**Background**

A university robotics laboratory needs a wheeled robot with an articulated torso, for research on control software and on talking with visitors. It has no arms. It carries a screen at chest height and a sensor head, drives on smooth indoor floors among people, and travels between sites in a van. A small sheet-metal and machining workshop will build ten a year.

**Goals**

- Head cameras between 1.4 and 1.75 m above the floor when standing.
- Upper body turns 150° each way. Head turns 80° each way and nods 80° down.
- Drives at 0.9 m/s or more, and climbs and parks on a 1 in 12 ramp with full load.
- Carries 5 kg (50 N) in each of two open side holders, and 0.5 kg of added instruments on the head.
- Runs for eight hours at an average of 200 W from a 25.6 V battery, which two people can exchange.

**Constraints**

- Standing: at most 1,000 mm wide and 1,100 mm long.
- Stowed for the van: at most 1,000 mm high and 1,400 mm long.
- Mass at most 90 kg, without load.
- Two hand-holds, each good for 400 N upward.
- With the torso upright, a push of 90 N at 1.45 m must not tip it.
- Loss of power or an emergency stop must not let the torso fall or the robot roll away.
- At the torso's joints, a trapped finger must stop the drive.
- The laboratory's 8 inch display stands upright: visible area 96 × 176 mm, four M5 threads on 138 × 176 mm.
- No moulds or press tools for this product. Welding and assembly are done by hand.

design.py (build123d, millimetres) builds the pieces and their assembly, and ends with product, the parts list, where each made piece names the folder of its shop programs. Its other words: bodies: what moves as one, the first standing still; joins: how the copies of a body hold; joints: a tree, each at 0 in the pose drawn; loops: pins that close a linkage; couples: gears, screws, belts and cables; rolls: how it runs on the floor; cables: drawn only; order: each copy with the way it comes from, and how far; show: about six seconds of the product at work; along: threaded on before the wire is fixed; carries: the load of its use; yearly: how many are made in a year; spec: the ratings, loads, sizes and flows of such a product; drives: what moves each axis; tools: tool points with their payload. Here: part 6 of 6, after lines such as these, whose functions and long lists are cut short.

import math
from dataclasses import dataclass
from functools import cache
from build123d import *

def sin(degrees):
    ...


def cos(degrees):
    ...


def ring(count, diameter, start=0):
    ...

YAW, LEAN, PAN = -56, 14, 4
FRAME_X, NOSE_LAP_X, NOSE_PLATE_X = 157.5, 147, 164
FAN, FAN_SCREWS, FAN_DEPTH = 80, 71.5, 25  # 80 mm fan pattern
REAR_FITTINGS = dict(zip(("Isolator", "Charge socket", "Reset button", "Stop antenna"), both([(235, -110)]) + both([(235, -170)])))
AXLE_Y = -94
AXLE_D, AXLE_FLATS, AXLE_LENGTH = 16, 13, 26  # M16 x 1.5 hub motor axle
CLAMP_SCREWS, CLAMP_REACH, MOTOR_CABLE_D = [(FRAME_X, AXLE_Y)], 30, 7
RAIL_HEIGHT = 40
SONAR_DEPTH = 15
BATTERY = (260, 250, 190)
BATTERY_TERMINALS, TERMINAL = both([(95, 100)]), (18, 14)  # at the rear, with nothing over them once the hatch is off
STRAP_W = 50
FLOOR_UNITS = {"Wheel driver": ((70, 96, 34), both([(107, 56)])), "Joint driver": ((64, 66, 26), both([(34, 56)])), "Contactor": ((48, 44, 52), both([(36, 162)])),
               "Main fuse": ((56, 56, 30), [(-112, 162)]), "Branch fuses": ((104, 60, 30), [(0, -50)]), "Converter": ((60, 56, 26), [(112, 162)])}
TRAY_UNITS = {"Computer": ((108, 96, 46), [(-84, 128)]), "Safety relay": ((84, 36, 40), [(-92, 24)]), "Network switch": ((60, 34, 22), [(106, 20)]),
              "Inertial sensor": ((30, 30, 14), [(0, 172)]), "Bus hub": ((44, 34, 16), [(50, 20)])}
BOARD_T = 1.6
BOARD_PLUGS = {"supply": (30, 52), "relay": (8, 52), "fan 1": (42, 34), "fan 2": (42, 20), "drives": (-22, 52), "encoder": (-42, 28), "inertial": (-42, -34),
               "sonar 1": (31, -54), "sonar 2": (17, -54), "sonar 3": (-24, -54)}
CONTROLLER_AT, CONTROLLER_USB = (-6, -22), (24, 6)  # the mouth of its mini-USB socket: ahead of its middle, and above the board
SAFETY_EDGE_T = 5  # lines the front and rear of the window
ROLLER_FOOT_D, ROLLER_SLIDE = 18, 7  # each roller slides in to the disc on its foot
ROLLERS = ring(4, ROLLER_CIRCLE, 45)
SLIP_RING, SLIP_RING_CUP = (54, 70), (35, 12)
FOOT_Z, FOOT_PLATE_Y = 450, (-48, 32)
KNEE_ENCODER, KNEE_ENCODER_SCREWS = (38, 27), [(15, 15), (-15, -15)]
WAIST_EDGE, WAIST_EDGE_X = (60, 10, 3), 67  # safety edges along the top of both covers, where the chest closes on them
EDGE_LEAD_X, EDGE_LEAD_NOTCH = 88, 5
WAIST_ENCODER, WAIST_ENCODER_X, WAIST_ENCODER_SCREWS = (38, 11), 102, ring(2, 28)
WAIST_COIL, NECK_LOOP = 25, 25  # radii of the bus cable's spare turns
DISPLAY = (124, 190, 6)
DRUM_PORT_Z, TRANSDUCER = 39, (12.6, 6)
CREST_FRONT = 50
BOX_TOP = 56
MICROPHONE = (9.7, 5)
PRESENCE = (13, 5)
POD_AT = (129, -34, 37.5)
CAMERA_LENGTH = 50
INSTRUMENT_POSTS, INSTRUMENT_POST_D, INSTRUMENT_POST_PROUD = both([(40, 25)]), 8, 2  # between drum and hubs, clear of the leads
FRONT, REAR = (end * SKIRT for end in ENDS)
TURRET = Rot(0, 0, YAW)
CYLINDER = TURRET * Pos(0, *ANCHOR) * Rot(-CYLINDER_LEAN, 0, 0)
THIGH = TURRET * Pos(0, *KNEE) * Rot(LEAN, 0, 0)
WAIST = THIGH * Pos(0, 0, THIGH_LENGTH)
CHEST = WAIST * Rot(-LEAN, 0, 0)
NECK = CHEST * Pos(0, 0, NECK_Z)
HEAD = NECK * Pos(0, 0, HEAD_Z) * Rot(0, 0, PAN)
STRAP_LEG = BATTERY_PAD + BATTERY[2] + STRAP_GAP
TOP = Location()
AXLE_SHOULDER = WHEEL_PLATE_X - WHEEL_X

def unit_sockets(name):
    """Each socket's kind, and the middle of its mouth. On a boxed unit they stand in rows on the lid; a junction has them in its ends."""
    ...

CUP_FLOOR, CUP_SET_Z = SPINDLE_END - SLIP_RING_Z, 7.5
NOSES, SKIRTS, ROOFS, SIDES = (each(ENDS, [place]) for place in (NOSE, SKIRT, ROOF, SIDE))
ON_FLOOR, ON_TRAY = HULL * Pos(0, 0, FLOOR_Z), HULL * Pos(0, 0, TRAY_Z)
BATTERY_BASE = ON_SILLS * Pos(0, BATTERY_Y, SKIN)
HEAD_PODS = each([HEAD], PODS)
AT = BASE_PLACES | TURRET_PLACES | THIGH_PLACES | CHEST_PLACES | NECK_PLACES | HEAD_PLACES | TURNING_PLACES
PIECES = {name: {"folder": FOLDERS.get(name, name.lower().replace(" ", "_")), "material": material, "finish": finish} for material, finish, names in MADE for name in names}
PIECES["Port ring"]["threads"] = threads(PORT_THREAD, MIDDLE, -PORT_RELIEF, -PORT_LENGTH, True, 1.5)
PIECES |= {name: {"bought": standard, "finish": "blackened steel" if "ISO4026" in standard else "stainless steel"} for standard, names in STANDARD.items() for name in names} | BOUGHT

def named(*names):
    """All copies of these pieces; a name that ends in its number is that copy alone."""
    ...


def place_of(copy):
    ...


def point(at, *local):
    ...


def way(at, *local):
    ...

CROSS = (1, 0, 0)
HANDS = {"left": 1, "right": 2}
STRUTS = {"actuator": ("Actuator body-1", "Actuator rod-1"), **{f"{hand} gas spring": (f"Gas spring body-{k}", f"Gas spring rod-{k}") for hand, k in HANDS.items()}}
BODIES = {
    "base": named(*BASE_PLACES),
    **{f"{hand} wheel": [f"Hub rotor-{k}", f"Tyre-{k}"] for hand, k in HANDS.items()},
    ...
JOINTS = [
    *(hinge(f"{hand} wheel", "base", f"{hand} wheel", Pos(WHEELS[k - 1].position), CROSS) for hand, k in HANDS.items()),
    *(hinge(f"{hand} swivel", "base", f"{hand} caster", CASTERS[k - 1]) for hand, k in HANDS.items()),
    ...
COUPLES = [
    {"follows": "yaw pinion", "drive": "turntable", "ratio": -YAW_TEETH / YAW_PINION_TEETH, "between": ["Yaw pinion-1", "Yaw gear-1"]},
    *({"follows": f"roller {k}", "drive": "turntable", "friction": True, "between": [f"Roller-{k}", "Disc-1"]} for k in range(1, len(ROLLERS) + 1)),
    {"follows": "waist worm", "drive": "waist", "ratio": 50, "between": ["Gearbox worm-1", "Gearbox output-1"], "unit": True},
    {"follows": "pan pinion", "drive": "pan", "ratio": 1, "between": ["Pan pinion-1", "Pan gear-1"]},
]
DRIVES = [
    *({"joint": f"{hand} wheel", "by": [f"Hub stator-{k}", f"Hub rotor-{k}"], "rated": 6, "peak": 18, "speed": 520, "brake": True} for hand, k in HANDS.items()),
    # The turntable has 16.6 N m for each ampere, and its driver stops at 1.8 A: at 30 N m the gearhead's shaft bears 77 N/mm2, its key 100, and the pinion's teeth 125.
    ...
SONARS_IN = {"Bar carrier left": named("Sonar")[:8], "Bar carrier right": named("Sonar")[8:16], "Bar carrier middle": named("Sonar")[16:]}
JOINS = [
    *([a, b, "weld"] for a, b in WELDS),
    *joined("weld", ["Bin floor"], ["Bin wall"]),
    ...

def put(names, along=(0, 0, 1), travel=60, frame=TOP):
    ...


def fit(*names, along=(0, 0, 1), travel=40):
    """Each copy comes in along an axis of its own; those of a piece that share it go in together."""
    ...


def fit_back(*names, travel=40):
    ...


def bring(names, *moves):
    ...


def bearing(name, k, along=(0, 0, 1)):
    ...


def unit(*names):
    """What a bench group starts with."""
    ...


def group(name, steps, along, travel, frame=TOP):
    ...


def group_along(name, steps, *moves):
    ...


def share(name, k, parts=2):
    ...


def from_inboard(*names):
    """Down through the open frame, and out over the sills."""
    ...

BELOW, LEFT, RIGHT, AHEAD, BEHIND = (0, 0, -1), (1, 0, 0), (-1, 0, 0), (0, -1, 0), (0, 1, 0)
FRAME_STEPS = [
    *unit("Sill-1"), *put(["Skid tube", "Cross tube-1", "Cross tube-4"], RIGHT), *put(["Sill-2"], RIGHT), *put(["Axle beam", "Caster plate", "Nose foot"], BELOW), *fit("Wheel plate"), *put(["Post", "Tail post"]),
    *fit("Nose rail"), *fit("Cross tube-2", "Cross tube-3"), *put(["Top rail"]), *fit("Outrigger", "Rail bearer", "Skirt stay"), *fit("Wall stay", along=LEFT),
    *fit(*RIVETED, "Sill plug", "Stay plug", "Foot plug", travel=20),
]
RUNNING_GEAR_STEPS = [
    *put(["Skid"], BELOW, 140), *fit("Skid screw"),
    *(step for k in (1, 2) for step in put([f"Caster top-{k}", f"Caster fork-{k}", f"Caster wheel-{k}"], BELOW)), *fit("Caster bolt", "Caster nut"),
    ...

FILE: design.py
ELECTRONICS_STEPS = [
    *from_inboard("Cable clamp", "Clamp screw"),
    *put(FLOOR_UNITS, travel=80), *fit("Floor unit screw", "Tray post"),
    *group("electronics", [*unit("Electronics tray"), *fit("Tray nut"), *put([*TRAY_UNITS, "Board post"]), *fit("Tray unit screw", "Control board", "Board screw")], (0, 0, 1), 120), *fit("Tray screw"),
]
PEDESTAL_STEPS = [
    *group("pedestal", [
        *unit("Shelf"), *bearing("Spindle", 1), *put(["Yaw motor", "Yaw motor shaft"], BELOW), *fit("Yaw motor screw", "Yaw pinion", "Yaw set screw", "Pillar", "Shelf screw", "Pedestal", "Pillar screw"),
    ], (0, 0, 1), 360), *fit("Pedestal screw"),
    *group("roof", [*unit("Roof"), *fit("Roof nut", "Stop button", "Panel nut-1", travel=50)], (0, 0, 1), 80), *fit("Deck screw"),
    *(step for k in (1, 2) for step in group(f"handrail {k}", [*unit(f"Handrail-{k}"), *put(share("Rail foot", k), BELOW, 40, ROOFS[k - 1])], (0, 0, 1), 50, ROOFS[k - 1])), *fit("Rail screw", travel=12),
]
TURRET_STEPS = [
    *group("turret", [
        *unit("Knee shaft"), *put(["Shin-1"], LEFT, 40, TURRET), *put(["Shin tie"], RIGHT, 40, TURRET), *put(["Shin-2"], RIGHT, 40, TURRET), *fit("Shin tie screw", "Knee stop", "Knee shim"),
        *put(["Disc"], BELOW, 240, CYLINDER), *fit_back("Shin dowel"), *fit("Shin screw"),
        *put(STRUTS["actuator"], BELOW, 450, CYLINDER),
        *(step for hand, k in HANDS.items() for step in group(f"{hand} strut", [*unit(*STRUTS[f"{hand} gas spring"]), *fit_back(f"Eye nut-{k}"), *fit(f"Spring eye-{k}")], BELOW, 450, CYLINDER)),
        *fit("Lower pin", travel=140),
        *fit("Lower keeper", along=BEHIND, travel=15), *fit("Lower keeper screw"), *fit("Lower sleeve", "Short sleeve", along=RIGHT, travel=30), *fit("Safety edge", travel=15),
        *put(["Foot plate"], BELOW), *fit("Foot screw"), *put(["Yaw gear"], BELOW), *fit("Gear screw"),
    ], (0, 0, 1), 300),
    *(step for k, (x, y) in enumerate(ROLLERS, 1) for step in group_along(f"roller {k}", [
        *unit(f"Roller-{k}"), *bearing("Roller", k, BELOW), *put([f"Roller spacer-{k}"], BELOW), *put([f"Roller cap-{k}"])], Vector(x, y).normalized() * ROLLER_SLIDE, (0, 0, 30))),
    *fit_back("Roller bush", travel=15), *fit("Roller bolt", travel=45), *fit("Roller nut"), *put(["Yaw encoder", "Yaw encoder ring"], BELOW, 30), *fit("Yaw encoder screw", "Slip ring post", travel=25),
    # The rotor's three leads go up the spindle one after the other, and are plugged into actuator, waist motor and junction as these are fitted.
    *bring(["Slip ring", "Slip ring rotor"], (0, 0, -15), (-80, -48, 0), (0, -400, 0)), *fit("Rotor set screw", "Slip ring screw", travel=12),
    *fit("Front gear guard", "Rear gear guard", along=BEHIND, travel=100), *fit("Guard screw", travel=15),
]
THIGH_STEPS = [
    *group("right thigh plate", [*unit("Thigh plate-2"), *bearing("Knee", 2, BELOW), *bearing("Waist", 2, BELOW), *fit("Waist stop")], RIGHT, 40, THIGH), *fit("Knee cap-2", "Knee screw"),
    *put(["Thigh tie"], LEFT, 40, THIGH),
    *group("waist drive", [
        *unit("Gearbox case", "Gearbox output", "Gearbox worm"), *put(["Gearbox mount"], BELOW, 30, THIGH), *put(["Waist motor", "Waist motor shaft"], BELOW, 50, THIGH), *fit("Waist motor screw"),
        *group("waist shaft", [*unit("Waist shaft"), *fit("Middle key", along=LEFT)], LEFT, 160, THIGH), *fit("Waist sleeve", travel=70),
    ], LEFT, 80, THIGH), *fit(*share("Thigh screw", 2)),
    # The limit switches take their nuts over their faces and are screwed in from inside, so that their plugs pass no hole.
    *group("left thigh plate", [
        *unit("Thigh plate-1"), *bearing("Knee", 1, BELOW), *bearing("Waist", 1, BELOW),
        *(step for k in (1, 2) for step in group(f"limit {k}", [*unit(f"Limit switch-{k}"), *fit_back(f"Switch nut-{k}")], RIGHT, 30, THIGH)), *fit("Thigh junction", "Thigh junction screw"),
    ], LEFT, 60, THIGH),
    *fit(*share("Thigh screw", 1)), *fit("Knee cap-1", "Knee magnet", "Knee encoder", "Knee encoder screw"),
    *fit("Upper pin", travel=170), *fit("Upper keeper", along=BEHIND, travel=10), *fit("Upper keeper screw"), *fit("Upper sleeve", along=RIGHT, travel=30),
]
HEAD_STEPS = [
    *unit("Neck"),
    *group("head plate", [
        *unit("Pan housing"), *bearing("Pan", 2, BELOW), *fit_back("Pan spacer", "Pan sleeve"), *bearing("Pan", 1, BELOW), *fit_back("Head plate"), *fit("Pan housing screw"),
        *put(["Pan servo", "Pan horn"]), *fit("Pan servo screw", "Pan pinion", "Pan horn screw", "Head hub", "Head hub screw", "Instrument post", "Instrument post screw"),
    ], (0, 0, 1), 60), *group("pan gear", [*unit("Pan gear"), *fit("Pan stop")], (0, 0, 1), 40), *fit("Pan circlip", "Pan set screw"),
    # The hubs lie open beside the drum: its leads are plugged now, and those of each box before that is lowered.
    *group("drum", [*unit("Drum"), *fit("Transducer")], (0, 0, 1), 70),
    *(step for hand, k in HANDS.items() for step in group(f"{hand} head box", [
        *unit(f"Head box {hand}"), *fit(*share("Microphone", k), f"Presence sensor-{k}", f"Antenna-{k}", f"Antenna nut-{k}"),
        *group(f"{hand} pod", [*unit(f"Pod-{k}"), *fit_back(f"Camera-{k}", travel=60), *fit(f"Bezel-{k}", *share("Bezel screw", k), f"Camera set screw-{k}")], LEFT, 30, HEAD_PODS[k - 1]),
        *fit(*share("Pod screw", k), travel=20),
    ], (0, 0, 1), 70)), *fit("Head screw", travel=15),
    *group("dome", [*unit("Dome"), *fit("Range finder", along=BEHIND, travel=20)], (0, 0, 1), 70), *fit("Dome screw", travel=15),
    *group("neck lug", [*unit("Neck lug-1"), *bearing("Neck", 1)], BELOW, 40),
    *group("neck drive", [*unit("Neck servo", "Neck horn"), *put(["Neck shaft"], RIGHT, 20, NECK), *fit("Neck horn screw", travel=12)], LEFT, 100, NECK),
    *group("outer lug", [*unit("Neck lug-2"), *bearing("Neck", 2)], RIGHT, 30, NECK),
    *fit("Neck pin"), *put(["Neck bridge"], BELOW), *fit("Lug screw"),
]
CHEST_STEPS = [
    *fit("Waist spacer"), *fit("Chest plate-2"), *put(["Chest tie"], LEFT, 40, CHEST), *group("head", HEAD_STEPS, (0, 0, 1), 60), *fit(*share("Chest screw", 2)),
    *group("left chest plate", [*unit("Chest plate-1"), *fit("Chest junction", "Chest junction screw")], LEFT, 40, CHEST), *fit(*share("Chest screw", 1), "Neck servo screw"),
    *fit("End key", along=LEFT, travel=10), *fit("Waist hub", "Hub screw", "Waist cap", "Waist magnet", "Waist screw"),
    *group("waist encoder", [*unit("Encoder bracket"), *fit("Waist encoder", "Waist encoder screw")], LEFT, 30, THIGH), *fit("Bracket screw"),
]
COVER_STEPS = [
    # The edges' leads are plugged into the waist motor, and laid into their notches as the covers close.
    *group("thigh front", [*unit("Thigh front cover"), *fit(*share("Waist edge", 1))], AHEAD, 80, THIGH),
    *group("thigh back", [*unit("Thigh rear cover"), *fit("Motor hood", "Hood screw", *share("Waist edge", 2))], BEHIND, 80, THIGH), *fit("Thigh cover screw"),
    *group("chest front", [*unit("Chest front cover"), *fit("Screen frame"), *fit_back("Display"), *fit("Screen washer", "Screen screw", "Shoulder A-1", "Shoulder B-1", *share("Shoulder screw", 1))], AHEAD, 60, CHEST),
    *group("chest back", [*unit("Chest rear cover"), *fit("Shoulder A-2", "Shoulder B-2", *share("Shoulder screw", 2))], BEHIND, 60, CHEST), *fit("Chest cover screw"),
    *group("front skirt", [*unit("Front skirt"), *fit(*share("Skirt nut", 1), travel=10), *fit_back("Grommet")], AHEAD, 80), *fit(*named("Skirt screw")[:4]),
    *group("sensor bar", [
        *unit("Bar shell"), *(step for name, held in SONARS_IN.items() for step in group(name, [*unit(name), *fit(*held)], BELOW, 70, FRONT)), *fit("Bar screw", "Bar camera"),
    ], (0, 0, 1), 40, FRONT), *fit("Carrier screw"),
    *group_along("rear skirt", [
        *unit("Rear skirt"), *fit(*share("Skirt nut", 2), travel=10), *fit(*REAR_FITTINGS, *named("Panel nut")[1:], travel=50),
        *fit_back("Fan", "Fan guard"), *fit("Fan filter", "Fan screw", "Fan nut", travel=45),
    ], (0, 48, 0), (0, 160, 200)), *fit(*named("Skirt screw")[4:], "Stay screw"),
    *group("battery", [
        *unit("Battery tray"), *put(["Battery pad"]), *put(["Battery"]), *fit("Terminal cover"), *group("strap", [*unit("Battery strap"), *fit_back("Strap pad")], (0, 0, 1), 240),
    ], BEHIND, 360), *fit("Strap screw"), *group("hatch", [*unit("Hatch"), *fit("Hatch end")], BEHIND, 360), *fit("Hatch screw"),
    *(step for k in (1, 2) for step in group(f"side {k}", [
        *unit(f"Side wall-{k}"), *fit(*share("Eave nut", k), travel=8),
        *group(f"bin {k}", [*unit(f"Bin wall-{k}"), *fit(*share("Bin nut", k), travel=8), *fit_back(f"Bin floor-{k}", travel=60)], (0, 0, 1), 30, SIDES[k - 1]), *fit(*share("Bin screw", k)),
    ], LEFT, 60, ROOFS[k - 1])), *fit("Side screw"),
    *(step for k, at in enumerate(NOSES, 1) for step in put([f"Nose plate-{k}"], frame=at)),
    *(step for k in (1, 2) for step in group(f"nose corner {k}", [*unit(f"Nose corner-{k}"), *fit(f"Port ring-{k}", f"Port nut-{k}", f"Speaker-{k}")], (0, 0, 1), 40, NOSES[0])),
    *put(["Tail corner"], frame=NOSES[1]), *fit("Nose screw", "Corner screw"), *put(["Flask"], travel=260),
]


# ---------------------------------------------------------------- wiring
def via(body, frame, *points):
    """Points that a cable passes; three more numbers give its heading there."""
    return [[body, point(frame, *p[:3]), way(frame, *p[3:]) if p[3:] else None] for p in points]


def on(copy, *local, at=TOP):
    """A cable's end on a piece, with the way that it leaves."""
    body = next(name for name, members in BODIES.items() if copy in members)
    return via(body, place_of(copy) * at, local or (0, 0, 0, 0, 0, 1))


def socket(copy, label):
    return on(copy, at=unit_sockets(copy.rsplit("-", 1)[0])[label][1])


def lug(copy, label, x, y):
    """A cable's end that lies flat on a stud."""
    return on(copy, 3 * x, 3 * y, -4, x, y, 0, at=unit_sockets(copy.rsplit("-", 1)[0])[label][1])


def plug(name):
    return on("Control board-1", *BOARD_PLUGS[name], BOARD_T, 0, 0, 1)


def controller_usb():
    return on("Control board-1", CONTROLLER_AT[0], CONTROLLER_AT[1] - CONTROLLER_USB[0], BOARD_T + CONTROLLER_USB[1], 0, -1, 0)


def inside(*points):
    return via("base", ON_FLOOR, *points)


def in_turret(*points):
    return via("turret", TURRET, *points)


def in_thigh(*points):
    return via("thigh", THIGH, *points)


def in_chest(*points):
    return via("chest", CHEST, *points)


def in_head(*points):
    return via("head", HEAD, *points)


def terminal(post):
    """A lug on the battery, under its boot."""
    return on("Battery-1", post[0], post[1] - TERMINAL[0] / 2, BATTERY[2] + TERMINAL[1] / 2, 0, -1, 0)


def over_battery(post):
    """From the terminal over the strap, and in through the skirt's arch."""
    return terminal(post) + via("base", BATTERY_BASE, *((post[0], y, STRAP_LEG + rise) for y, rise in ((STRAP_W, 9), (-STRAP_W, 9), (-BATTERY[1] / 2, 4))))


def panel_back(copy, aside=0, up=0):
    return on(copy, aside, up, -40, 0, 0, -1)


def stator(angle, height):
    """A lead out of the slip ring's case."""
    return on("Slip ring-1", SLIP_RING[0] / 2 * cos(angle), SLIP_RING[0] / 2 * sin(angle), height - SLIP_RING[1], cos(angle), sin(angle), 0)


def through_floor(side):
    return inside(*((side * (FRAME_X - CLAMP_REACH), AXLE_Y, z, 0, 0, -1) for z in (16, -8)))


def through_skirt(x, y):
    return via("base", FRONT, (x, y, -4, 0, 0, 1))


def cable(d, *runs, finish="black rubber"):
    through = [list(station) for run in runs for station in run]
    through[-1][2] = [-v + 0 for v in through[-1][2]]
    for before, station, after in zip(through, through[1:], through[2:]):
        heading = (Vector(station[1]) - Vector(before[1])).normalized() + (Vector(after[1]) - Vector(station[1])).normalized()
        station[2] = station[2] or way(TOP, *heading)
    return {"d": d, "finish": finish, "through": through}


def from_rotor(x, y):
    """From the slip ring up the spindle."""
    return on("Slip ring rotor-1", x, y, CUP_FLOOR, 0, 0, 1) + in_turret((x, y, FOOT_Z - 5, 0, 0, 1))


def over_knee(x):
    """Tied to the shins' tie and to the thigh's lower tie. The bow between them, behind the left shin, has 25 to spare when the knee is folded."""
    return in_turret((x, 16, 482), (x, 44, 560), (x, 58, 645, 0, 0, 1), (x + 21, 72, 705), (x + 42, 138, 775)) + in_thigh((x + 42, 58, 42))


def round_waist():
    """A loose turn round the right sleeve: its radius goes from 19 to 34 as the waist folds."""
    turn = lambda *angles: [(-47 - a / 30, WAIST_COIL * cos(a), WAIST_COIL * sin(a), -0.07, -sin(a), cos(a)) for a in angles]
    return via("thigh", WAIST, *turn(0, 65, 130, 195, 260)) + in_chest(*turn(365))


def under_neck():
    """A loop in the chest, which pays out the 25 that the neck needs at 90 degrees, and takes the pan's twist."""
    return in_chest(*((NECK_LOOP * cos(a), 2 + a / 25, 232 + NECK_LOOP * sin(a), -sin(a), 0.1, cos(a)) for a in range(45, 361, 63)), (14, 22, 274), (0, 22, 312))


def edge_lead(k, x, y, *inward):
    """From a waist edge through the cover's notch and the thigh plate's slot to the motor; x and y are the signs of its corner."""
    start = on(f"Waist edge-{k}", -x * y * (EDGE_LEAD_X - WAIST_EDGE_X), 0, 0, 0, 0, -1)
    return cable(1.8, start, in_thigh((x * 86, y * 21, 330), (x * 84, y * 19, 297), (x * 70, y * 7, 274), *inward), socket("Waist motor-1", f"edge {k}"))


def sonar_end(k, aside):
    return on(f"Sonar-{k}", aside, 0, -SONAR_DEPTH, 0, 0, -1)


def sonar_link(a, b):
    deep = [(AT["Sonar"][k - 1] * Pos(0, 0, -SONAR_DEPTH - 17)).position for k in (a, b)]
    side = 1 if a < 9 else -1
    return cable(2, sonar_end(a, 1.2 * side), via("base", TOP, tuple((deep[0] + deep[1]) / 2)), sonar_end(b, -1.2 * side))

def head_cables(k, side):
    """The leads of one half of the head. Those of the box and the drum are 80 longer, to be plugged before these are lowered; the spare lies coiled in the box"""
    hub = f"Head hub-{k}"
    head = lambda *points: in_head(*((side * x, y, z) for x, y, z in points))
    back = lambda copy, sizes: on(copy, 0, 0, -sizes[1], 0, 0, -1)
    sonar_ways = [((15, -56, 38), (27, -31, 31), (43, -17, 27), (57, -5, 26)), ((27, -44, 35), (30, -25, 26), (45, -15, 23), (65, -6, 27)), ((33, -35, 37), (30, -26, 32), (45, -17, 30), (73, -6, 32))]
    microphone_ways = [((75, -4, 27), (62, -3, 31)), ((88, -3, 24), (80, -6, 37))]
    return [
        *(cable(1.4, back(copy, TRANSDUCER), head(*points), socket(hub, f"sonar {n}")) for copy, points, n in zip(share("Transducer", 3 - k)[::side], sonar_ways, (1, 2, 3)[::side])),
        *(cable(1.4, back(copy, MICROPHONE), head(*points), socket(hub, f"microphone {n}")) for copy, points, n in zip(share("Microphone", k), microphone_ways, (1, 2)[::side])),
        cable(1.4, back(f"Presence sensor-{k}", PRESENCE), head((71, -10, 32)), socket(hub, "presence")),
        cable(2, on(f"Camera-{k}", 0, 0, CAMERA_LENGTH, 0, 0, 1), in_head((side * 121, 24, POD_AT[2], -side, 0, 0)), head((88, 26, 36)), socket(hub, "camera")),
        cable(1.8, on(f"Antenna-{k}", 0, 0, -8, 0, 0, -1), socket(hub, "antenna")),
    ]


RED, FUSES = "red rubber", "Branch fuses-1"
MINUS, PLUS = BATTERY_TERMINALS
SONAR_CHAIN = (1, 3, 5, 6, 4, 2, 7, 8)
CABLES = [
    # The battery's circuit
    cable(7, over_battery(PLUS), inside((-97, 250, 178), (-100, 220, 110), (-103, 211, 57)), lug("Main fuse-1", "in", 0, 1), finish=RED),
    cable(7, lug("Main fuse-1", "out", 0, 1), inside((-125, 204, 51), (-129, 211, 134), (-179, 239, 199), (-224, 234, 235)), panel_back("Isolator-1", 5), finish=RED),
    cable(7, panel_back("Isolator-1", -5), inside((-205, 223, 234), (-148, 207, 191), (-87, 211, 134), (-50, 209, 84)), lug("Contactor-2", "in", 0, 1), finish=RED),
    cable(7, lug("Contactor-2", "in", -1, 0), inside((-104, 130, 72), (-108, 10, 88), (-80, -50, 60)), lug(FUSES, "live", -1, 0), finish=RED),
    cable(7, lug("Contactor-2", "out", 1, 0), lug("Contactor-1", "in", -1, 0), finish=RED),
    cable(7, lug("Contactor-1", "out", 1, 0), inside((90, 146, 91), (74, 40, 75), (58, -59, 57)), lug(FUSES, "switched", 1, 0), finish=RED),
    cable(4, panel_back("Charge socket-1", -3), inside((154, 217, 186), (77, 220, 151), (12, 216, 105), (-58, 196, 87)), socket("Main fuse-1", "charge"), finish=RED),
    cable(7, over_battery(MINUS), inside((105, 257, 182), (124, 228, 114), (139, 170, 73), (149, 63, 82), (119, -50, 64), (75, -100, 63), (18, -110, 54)), lug(FUSES, "minus", 0, -1)),
    cable(4, panel_back("Charge socket-1", 3), inside((155, 173, 178), (134, 70, 81), (53, -37, 85)), lug(FUSES, "minus", 0.8, -0.6)),
    # The fused branches, and the motors
    cable(7, socket(FUSES, "left wheel"), inside((49, 15, 78), (72, 67, 80)), socket("Wheel driver-1", "supply")),
    cable(7, socket(FUSES, "right wheel"), inside((-59, 12, 76), (-85, 58, 80)), socket("Wheel driver-2", "supply")),
    cable(6, socket(FUSES, "left joints"), inside((27, 5, 64)), socket("Joint driver-1", "supply")),
    cable(6, socket(FUSES, "right joints"), inside((-28, 6, 65)), socket("Joint driver-2", "supply")),
    cable(5, socket(FUSES, "converter"), inside((10, 10, 69), (56, 174, 73)), socket("Converter-1", "in")),
    *(cable(MOTOR_CABLE_D, socket(f"Wheel driver-{k}", "motor"), inside((side * 114, -16, 73), (side * 124, -70, 61)), through_floor(side), on(f"Hub stator-{k}", 0, 0, AXLE_SHOULDER - AXLE_LENGTH, 0, 0, -1))
      for k, side in ((1, 1), (2, -1))),
    cable(4, socket("Joint driver-2", "motor 2"), inside((-11, 1, 73), (-5, -43, 88)), socket("Yaw motor-1", "lead")),
    cable(4.5, socket("Joint driver-1", "motor 1"), inside((21, 14, 63), (35, -13, 82), (43, -42, 118)), stator(-35, 8)),
    cable(5.5, socket("Joint driver-1", "motor 2"), inside((79, 17, 70), (64, -18, 87)), stator(-15, 8)),
    # The converter's outlets
    cable(4, socket("Converter-1", "computer"), inside((18, 132, 91), (-19, 146, 159)), socket("Computer-1", "supply")),
    cable(4, socket("Converter-1", "hub"), inside((63, 104, 68), (26, 80, 95), (15, 65, 124), (29, 43, 140)), socket("Bus hub-1", "supply")),
    cable(3, socket("Converter-1", "switch"), inside((144, 94, 86), (141, 54, 132)), socket("Network switch-1", "supply")),
    cable(4, socket("Converter-1", "board"), inside((135, 138, 53), (139, 136, 77), (143, 138, 106), (131, 157, 133)), plug("supply")),
    # The stop
    cable(4, panel_back("Stop button-1"), inside((-56, 88, 324), (-85, 61, 237)), socket("Safety relay-1", "stop")),
    cable(3, plug("relay"), inside((32, 132, 145), (-26, 90, 160)), socket("Safety relay-1", "board")),
    cable(3, socket("Safety relay-1", "coil 2"), inside((-54, 54, 163), (-21, 89, 117)), socket("Contactor-2", "coil")),
    cable(3, socket("Safety relay-1", "coil 1"), inside((-19, 60, 167), (-17, 70, 120)), socket("Contactor-1", "coil")),
    cable(3, socket("Safety relay-1", "hub"), inside((-52, 10, 168), (-15, 10, 165), (17, 10, 153)), socket("Bus hub-1", "relay")),
    cable(2, socket("Safety relay-1", "mirror 2"), inside((-60, 58, 168), (-18, 92, 122)), socket("Contactor-2", "mirror")),
    cable(2, socket("Safety relay-1", "mirror 1"), inside((-42, 49, 161), (-5, 62, 109), (22, 129, 75)), socket("Contactor-1", "mirror")),
    cable(2, socket("Wheel driver-1", "lever"), inside((128, -20, 82), (112, -26, 114), (20, -16, 112), (-56, -12, 135), (-78, -2, 162)), socket("Safety relay-1", "lever 1")),
    cable(2, socket("Wheel driver-2", "lever"), inside((-96, -25, 84), (-115, -15, 133), (-98, -6, 162)), socket("Safety relay-1", "lever 2")),
    cable(3, panel_back("Reset button-1"), inside((-200, 180, 195), (-150, 50, 175), (-118, 10, 166)), socket("Safety relay-1", "reset")),
    cable(3, panel_back("Stop antenna-1"), inside((190, 190, 205), (30, 150, 200), (-95, 90, 205), (-114, 48, 178)), socket("Safety relay-1", "antenna")),
    cable(2, panel_back("Charge socket-1", up=5), inside((180, 205, 240), (40, 135, 212), (-80, 76, 208), (-104, 44, 178)), socket("Safety relay-1", "charge")),
    # Data, sensors and fans in the hull
    cable(5, plug("drives"), inside((39, 148, 137), (20, 117, 107), (21, 97, 73)), socket("Joint driver-1", "board")),
    cable(4, socket("Joint driver-1", "bus in"), inside((58, 68, 57), (77, 36, 64)), socket("Wheel driver-1", "bus in")),
    cable(4, socket("Joint driver-1", "bus out"), inside((0, 83, 52)), socket("Joint driver-2", "bus in")),
    cable(4, socket("Joint driver-2", "bus out"), inside((-73, 65, 56), (-112, 27, 56)), socket("Wheel driver-2", "bus in")),
    cable(3, controller_usb(), inside((72, 58, 123), (37, 51, 144), (7, 76, 179)), socket("Computer-1", "board")),
    cable(4, socket("Computer-1", "hub"), inside((-26, 66, 173), (20, 47, 157)), socket("Bus hub-1", "computer")),
    cable(4, socket("Computer-1", "network"), inside((-47, 76, 182), (-23, 55, 195), (2, 31, 196), (28, 9, 185), (61, 2, 157)), socket("Network switch-1", "computer")),
    cable(6, socket("Bus hub-1", "torso"), inside((55, 4, 143), (48, -11, 163)), stator(0, 40)),
    cable(3, plug("inertial"), inside((28, 115, 142), (10, 145, 142)), socket("Inertial sensor-1", "board")),
    cable(3, plug("encoder"), inside((50, 100, 155), (57, 44, 185)), on("Yaw encoder-1", 28, 0, -6, 1, 0, 0)),
    cable(2.5, plug("fan 1"), inside((60, 197, 165), (-6, 241, 201)), on("Fan-1", 0, -FAN / 2, 4 - FAN_DEPTH, 0, -1, 0)),
    cable(2.5, plug("fan 2"), inside((87, 189, 166), (42, 232, 214)), on("Fan-2", FAN / 2, 0, 4 - FAN_DEPTH, 1, 0, 0)),
    cable(3, socket("Computer-1", "left speaker"), inside((-78, 20, 183), (-29, -36, 211), (79, -118, 228)), on("Speaker-1", 0, 0, -16, 0, 0, -1)),
    cable(3, socket("Computer-1", "right speaker"), inside((-155, -29, 231), (-183, -146, 296)), on("Speaker-2", 0, 0, -16, 0, 0, -1)),
    cable(3, socket("Computer-1", "camera"), inside((-67, -33, 209), (-29, -192, 237)), through_skirt(0, -55), on("Bar camera-1", 0, 0, -SONAR_DEPTH, 0, 0, -1)),
    cable(2, plug("sonar 1"), inside((115, -16, 175), (111, -131, 231), (109, -249, 273)), through_skirt(110, -52), sonar_end(1, -1.2)),
    cable(2, plug("sonar 2"), inside((91, -16, 173), (47, -131, 218), (9, -245, 279)), through_skirt(0, -52), sonar_end(17, 0)),
    cable(2, plug("sonar 3"), inside((60, -17, 169), (2, -131, 196), (-90, -249, 267)), through_skirt(-110, -52), sonar_end(9, 1.2)),
    *(sonar_link(first + a, first + b) for first in (0, 8) for a, b in zip(SONAR_CHAIN, SONAR_CHAIN[1:])),
    # From the slip ring up
    cable(4.5, from_rotor(0, -5), in_turret((0, -21, 475)), socket("Actuator body-1", "lead")),
    cable(2, on("Safety edge-1", -20, -SAFETY_EDGE_T / 2, 0, 0, 0, -1), in_turret((-19, 32, 572), (-17, 9, 507), (-14, -27, 491)), socket("Actuator body-1", "edge 1")),
    cable(2, on("Safety edge-2", -35, -SAFETY_EDGE_T / 2, 0, 0, 0, -1), in_turret((38, -46, 584)), socket("Actuator body-1", "edge 2")),
    cable(5.5, from_rotor(-4, 3), over_knee(-4), in_thigh((23, 31, 90), (8, 23, 125)), socket("Waist motor-1", "lead")),
    cable(6, from_rotor(4, 3), over_knee(4), in_thigh((45, 24, 97), (51, 11, 132)), socket("Thigh junction-1", "in")),
    cable(3, on("Knee encoder-1", 0, KNEE_ENCODER[0] / 2, 14, 0, 1, 0), in_thigh((82, 0, 52), (69, -3, 71), (57, -10, 101)), socket("Thigh junction-1", "knee")),
    cable(3, on("Waist encoder-1", *ring(1, WAIST_ENCODER[0], -45)[0], 4, 1, -1, 0), in_thigh((95, 19, 342), (82, 8, 303), (70, -1, 273), (59, -7, 239)), socket("Thigh junction-1", "waist")),
    *(cable(1.8, on(f"Limit switch-{k}", 0, 0, -26, 0, 0, -1), in_thigh((41.5, y * 14.5, 349, 0, -y, -0.25), *((42, y * 4, z, 0, 0, -1) for z in (334, 298)), (20 + 2 * y, y - 11, 237), (3, 3 * y, 203)),
            socket("Waist motor-1", f"limit {k}")) for k, y in ((1, 1), (2, -1))),
    edge_lead(1, 1, -1, (44, -14, 242), (16, -5, 204)),
    edge_lead(2, -1, -1, (-44, -14, 242), (-16, -5, 204)),
    edge_lead(3, -1, 1, (-44, 12, 242), (-18, 8, 204)),
    edge_lead(4, 1, 1, (38, 15, 246), (18, 8, 204)),
    cable(6, socket("Thigh junction-1", "out"), in_thigh((46, 9, 238), (9, -12, 266), (-33, -7, 283), (-45, 0, 308, 0, 0, 1), (-46, 8, 340), (-46, 18, 361)),
          round_waist(), in_chest((-62, 18, 48), (-50, 15, 91), (0, 18, 101), (47, 12, 108)), socket("Chest junction-1", "in")),
    cable(4, socket("Chest junction-1", "display"), in_chest((54, -5, 203), (27, -1, 200)), on("Display-1", 15, -10, -DISPLAY[2], 0, 0, -1)),
    cable(3, socket("Chest junction-1", "servo"), in_chest((62, -8, 216), (48, 9, 247), (28, 23, 269), (11, 12, 290)), socket("Neck servo-1", "lead")),
    cable(5, socket("Chest junction-1", "head"), in_chest((50, 9, 216)), under_neck(), in_chest((-2, 15, 337)), via("neck", NECK, (0, 0, 34, 0, 0, 1), (0, 0, 70, 0, 0, 1)),
          in_head((0, 0, 54, 0, 0, 1), (7, -9, 71), (24, -22, 65), (41, -19, 42), (61, -3, 36), (68, 8, 29)), socket("Head hub-1", "bus")),
    # The head
    cable(3, socket("Head hub-1", "link"), in_head((57, -1, 32), (44, -16, 35), (21, -23, 46), (-21, -23, 47), (-43, -15, 37), (-68, 2, 35)), socket("Head hub-2", "bus")),
    cable(3, socket("Head hub-1", "servo"), in_head((75, 4, 33), (54, -13, 28), (36, -23, 19)), socket("Pan servo-1", "lead")),
    cable(2, on("Range finder-1", 0, 16 - CREST_FRONT, 10, 0, 1, 0), in_head((-13, -39, 59), (-34, -25, 42), (-49, -13, 32), (-57, 14, 32)), socket("Head hub-2", "range")),
    *head_cables(1, 1),
    *head_cables(2, -1),
]

product = {
    "name": "Murom-ISP wheeled robot with a folding torso",
    "yearly": 10,
    "pieces": PIECES,
    "bodies": BODIES,
    "joins": JOINS,
    "joints": JOINTS,
    "loops": [{"between": [f"{name} rod", "thigh"], "at": point(place_of(piston)), "axis": way(TURRET, *CROSS)} for name, (_, piston) in STRUTS.items()],
    "couples": COUPLES,
    "rolls": {"along": list(AHEAD), "wheels": [[f"{hand} {wheel}", f"{copy}-{k}"] for wheel, copy in (("wheel", "Tyre"), ("caster wheel", "Caster wheel")) for hand, k in HANDS.items()]},
    "drives": DRIVES,
    "tools": [{"on": "Head plate-1", "at": point(HEAD, 0, INSTRUMENT_POSTS[0][1], BOX_TOP + INSTRUMENT_POST_PROUD), "payload_kg": 0.5}],
    "carries": [{"on": [copy], "newtons": 50} for copy in named("Bin floor")],
    # Rails
    #   25.6 V from the battery, through the 60 A fuse, the isolator and two single-pole contactors in series to the branch fuses: single cores of 16 mm2, with lugs on M6 studs.
    #   29.2 V, 10 A, from the charge socket through the main block's 15 A fuse and blocking diode to the battery, and back to the minus stud: 2.5 mm2. The socket is dead without a charger.
    #   25.6 V for the drives, behind both contactors, on XT60 plugs: a 25 A fuse and 2 x 4 mm2 for each wheel driver, a 20 A fuse and 2 x 2.5 mm2 for each joint driver.
    #   25.6 V for the converter, ahead of the contactors: a 10 A fuse and 2 x 1.5 mm2.
    #   25.6 V, 2 A, always on, from the converter's JST VH outlet: control board, safety relay and fans.
    #   25.6 V, 0.9 A, for four brakes, from the safety relay: a stop drops it together with the contactors.
    #   12 V, 15 A, from the converter's fused XT30 outlets: computer 4 A, network switch 0.3 A, and 10 A through the bus hub to the torso.
    #   5 V, 1 A, from the control board: its controller, the bar's sonars, the inertial sensor and the turntable's encoder.
    # Motors and brakes
    #   Hub motors, 8.5 A, 25 A peak: a wheel driver each (30 A), which brakes and reverses with 10 A (7 N m) at most; a 7 mm cable takes phases, Hall sensors, encoder, brake and the lever's switch.
    #   Knee actuator, 4.2 A, 12 A peak, and waist motor, 2.1 A, held to 3.8 A: the left joint driver; cables of 4.5 and 5.5 mm through the slip ring, with their brakes.
    #   Turntable motor, 2.5 A, held to 1.8 A: the right joint driver; a 4 mm cable with its encoder.
    #   Brakes of wheels, knee and waist, 0.2 A each: four outputs of the control board, in the 5 mm and 4 mm cables that chain the drivers' RS-485 bus.
    #   Neck servo, 5 A peak, and pan servo, 2.3 A peak: their own drivers; 3 mm leads with 12 V and the RS-485 pair, from the servo outlets of the chest's junction and the left head hub.
    #   Their supply has cores of its own in the bus cables. The bus hub cuts it when the safety relay drops, and the neck's brake closes.
    # Sensors and the rest
    #   Knee and waist encoders: inputs of the thigh's junction, on the 6 mm bus cable (12 V, USB, RS-485), which passes the slip ring.
    #   Waist limit switches and the four edges on the thigh's covers: the box on the waist motor, and through its cable to the limit inputs of its driver.
    #   Safety edges in the disc's window: the actuator's two stop inputs.
    #   Display: the chest's junction. Cameras, microphones, transducers, presence sensors, range finder, antennas: the head hubs, on the 5 mm bus cable.
    #   Sonars: the control board's second RS-485 bus, in 2 mm chains; each is asked by its address. Turntable encoder, inertial sensor: the control board, 3 mm each.
    #   Control board: the computer, on a 3 mm USB lead into the controller's own socket.
    #   Bar camera and loudspeakers: the computer, 3 mm each. Fans: one output of the control board, 2.5 mm each.
    #   Stop button: both channels of the safety relay, 4 mm; the relay feeds the two contactors' coils and the bus hub's switch, 3 mm each.
    #   After a stop the relay closes only when the reset button on the tail is pressed and let go (3 mm), and both contactors' mirror contacts show them open (2 mm each).
    #   It stays open while a brake's lever is latched (2 mm from each wheel driver) or the charger is plugged in (2 mm). Its radio stop has an antenna on the tail, on 3 mm coax.
    # The cable ties that hold the harness to the posts and to the links' ties are left out
    "cables": CABLES,
    "order": FRAME_STEPS + RUNNING_GEAR_STEPS + ELECTRONICS_STEPS + PEDESTAL_STEPS + TURRET_STEPS + THIGH_STEPS + CHEST_STEPS + COVER_STEPS,
    "show": [
        {"move": {"roll": 400, "turntable": -YAW, "pan": -60}, "seconds": 1.5},
        {"move": {"pan": 50, "neck": 20}, "seconds": 1},
        {"move": {"knee": 56, "waist": -56, "neck": 35, "pan": -PAN}, "seconds": 1.5},
        {"move": {"knee": 0, "waist": 0, "neck": 0, "pan": 0}, "seconds": 1.5},
        {"move": {"roll": 0, "turntable": 0}, "seconds": 1},
    ],
    "spec": {"grams": 81400, "volts": 25.6, "watts": 200, "run_hours": 8,
             "loads": [{"on": copy, "newtons": 400, "way": [0, 0, 1], "at": point(place_of(copy), 0, 0, RAIL_HEIGHT)} for copy in named("Handrail")]},
}
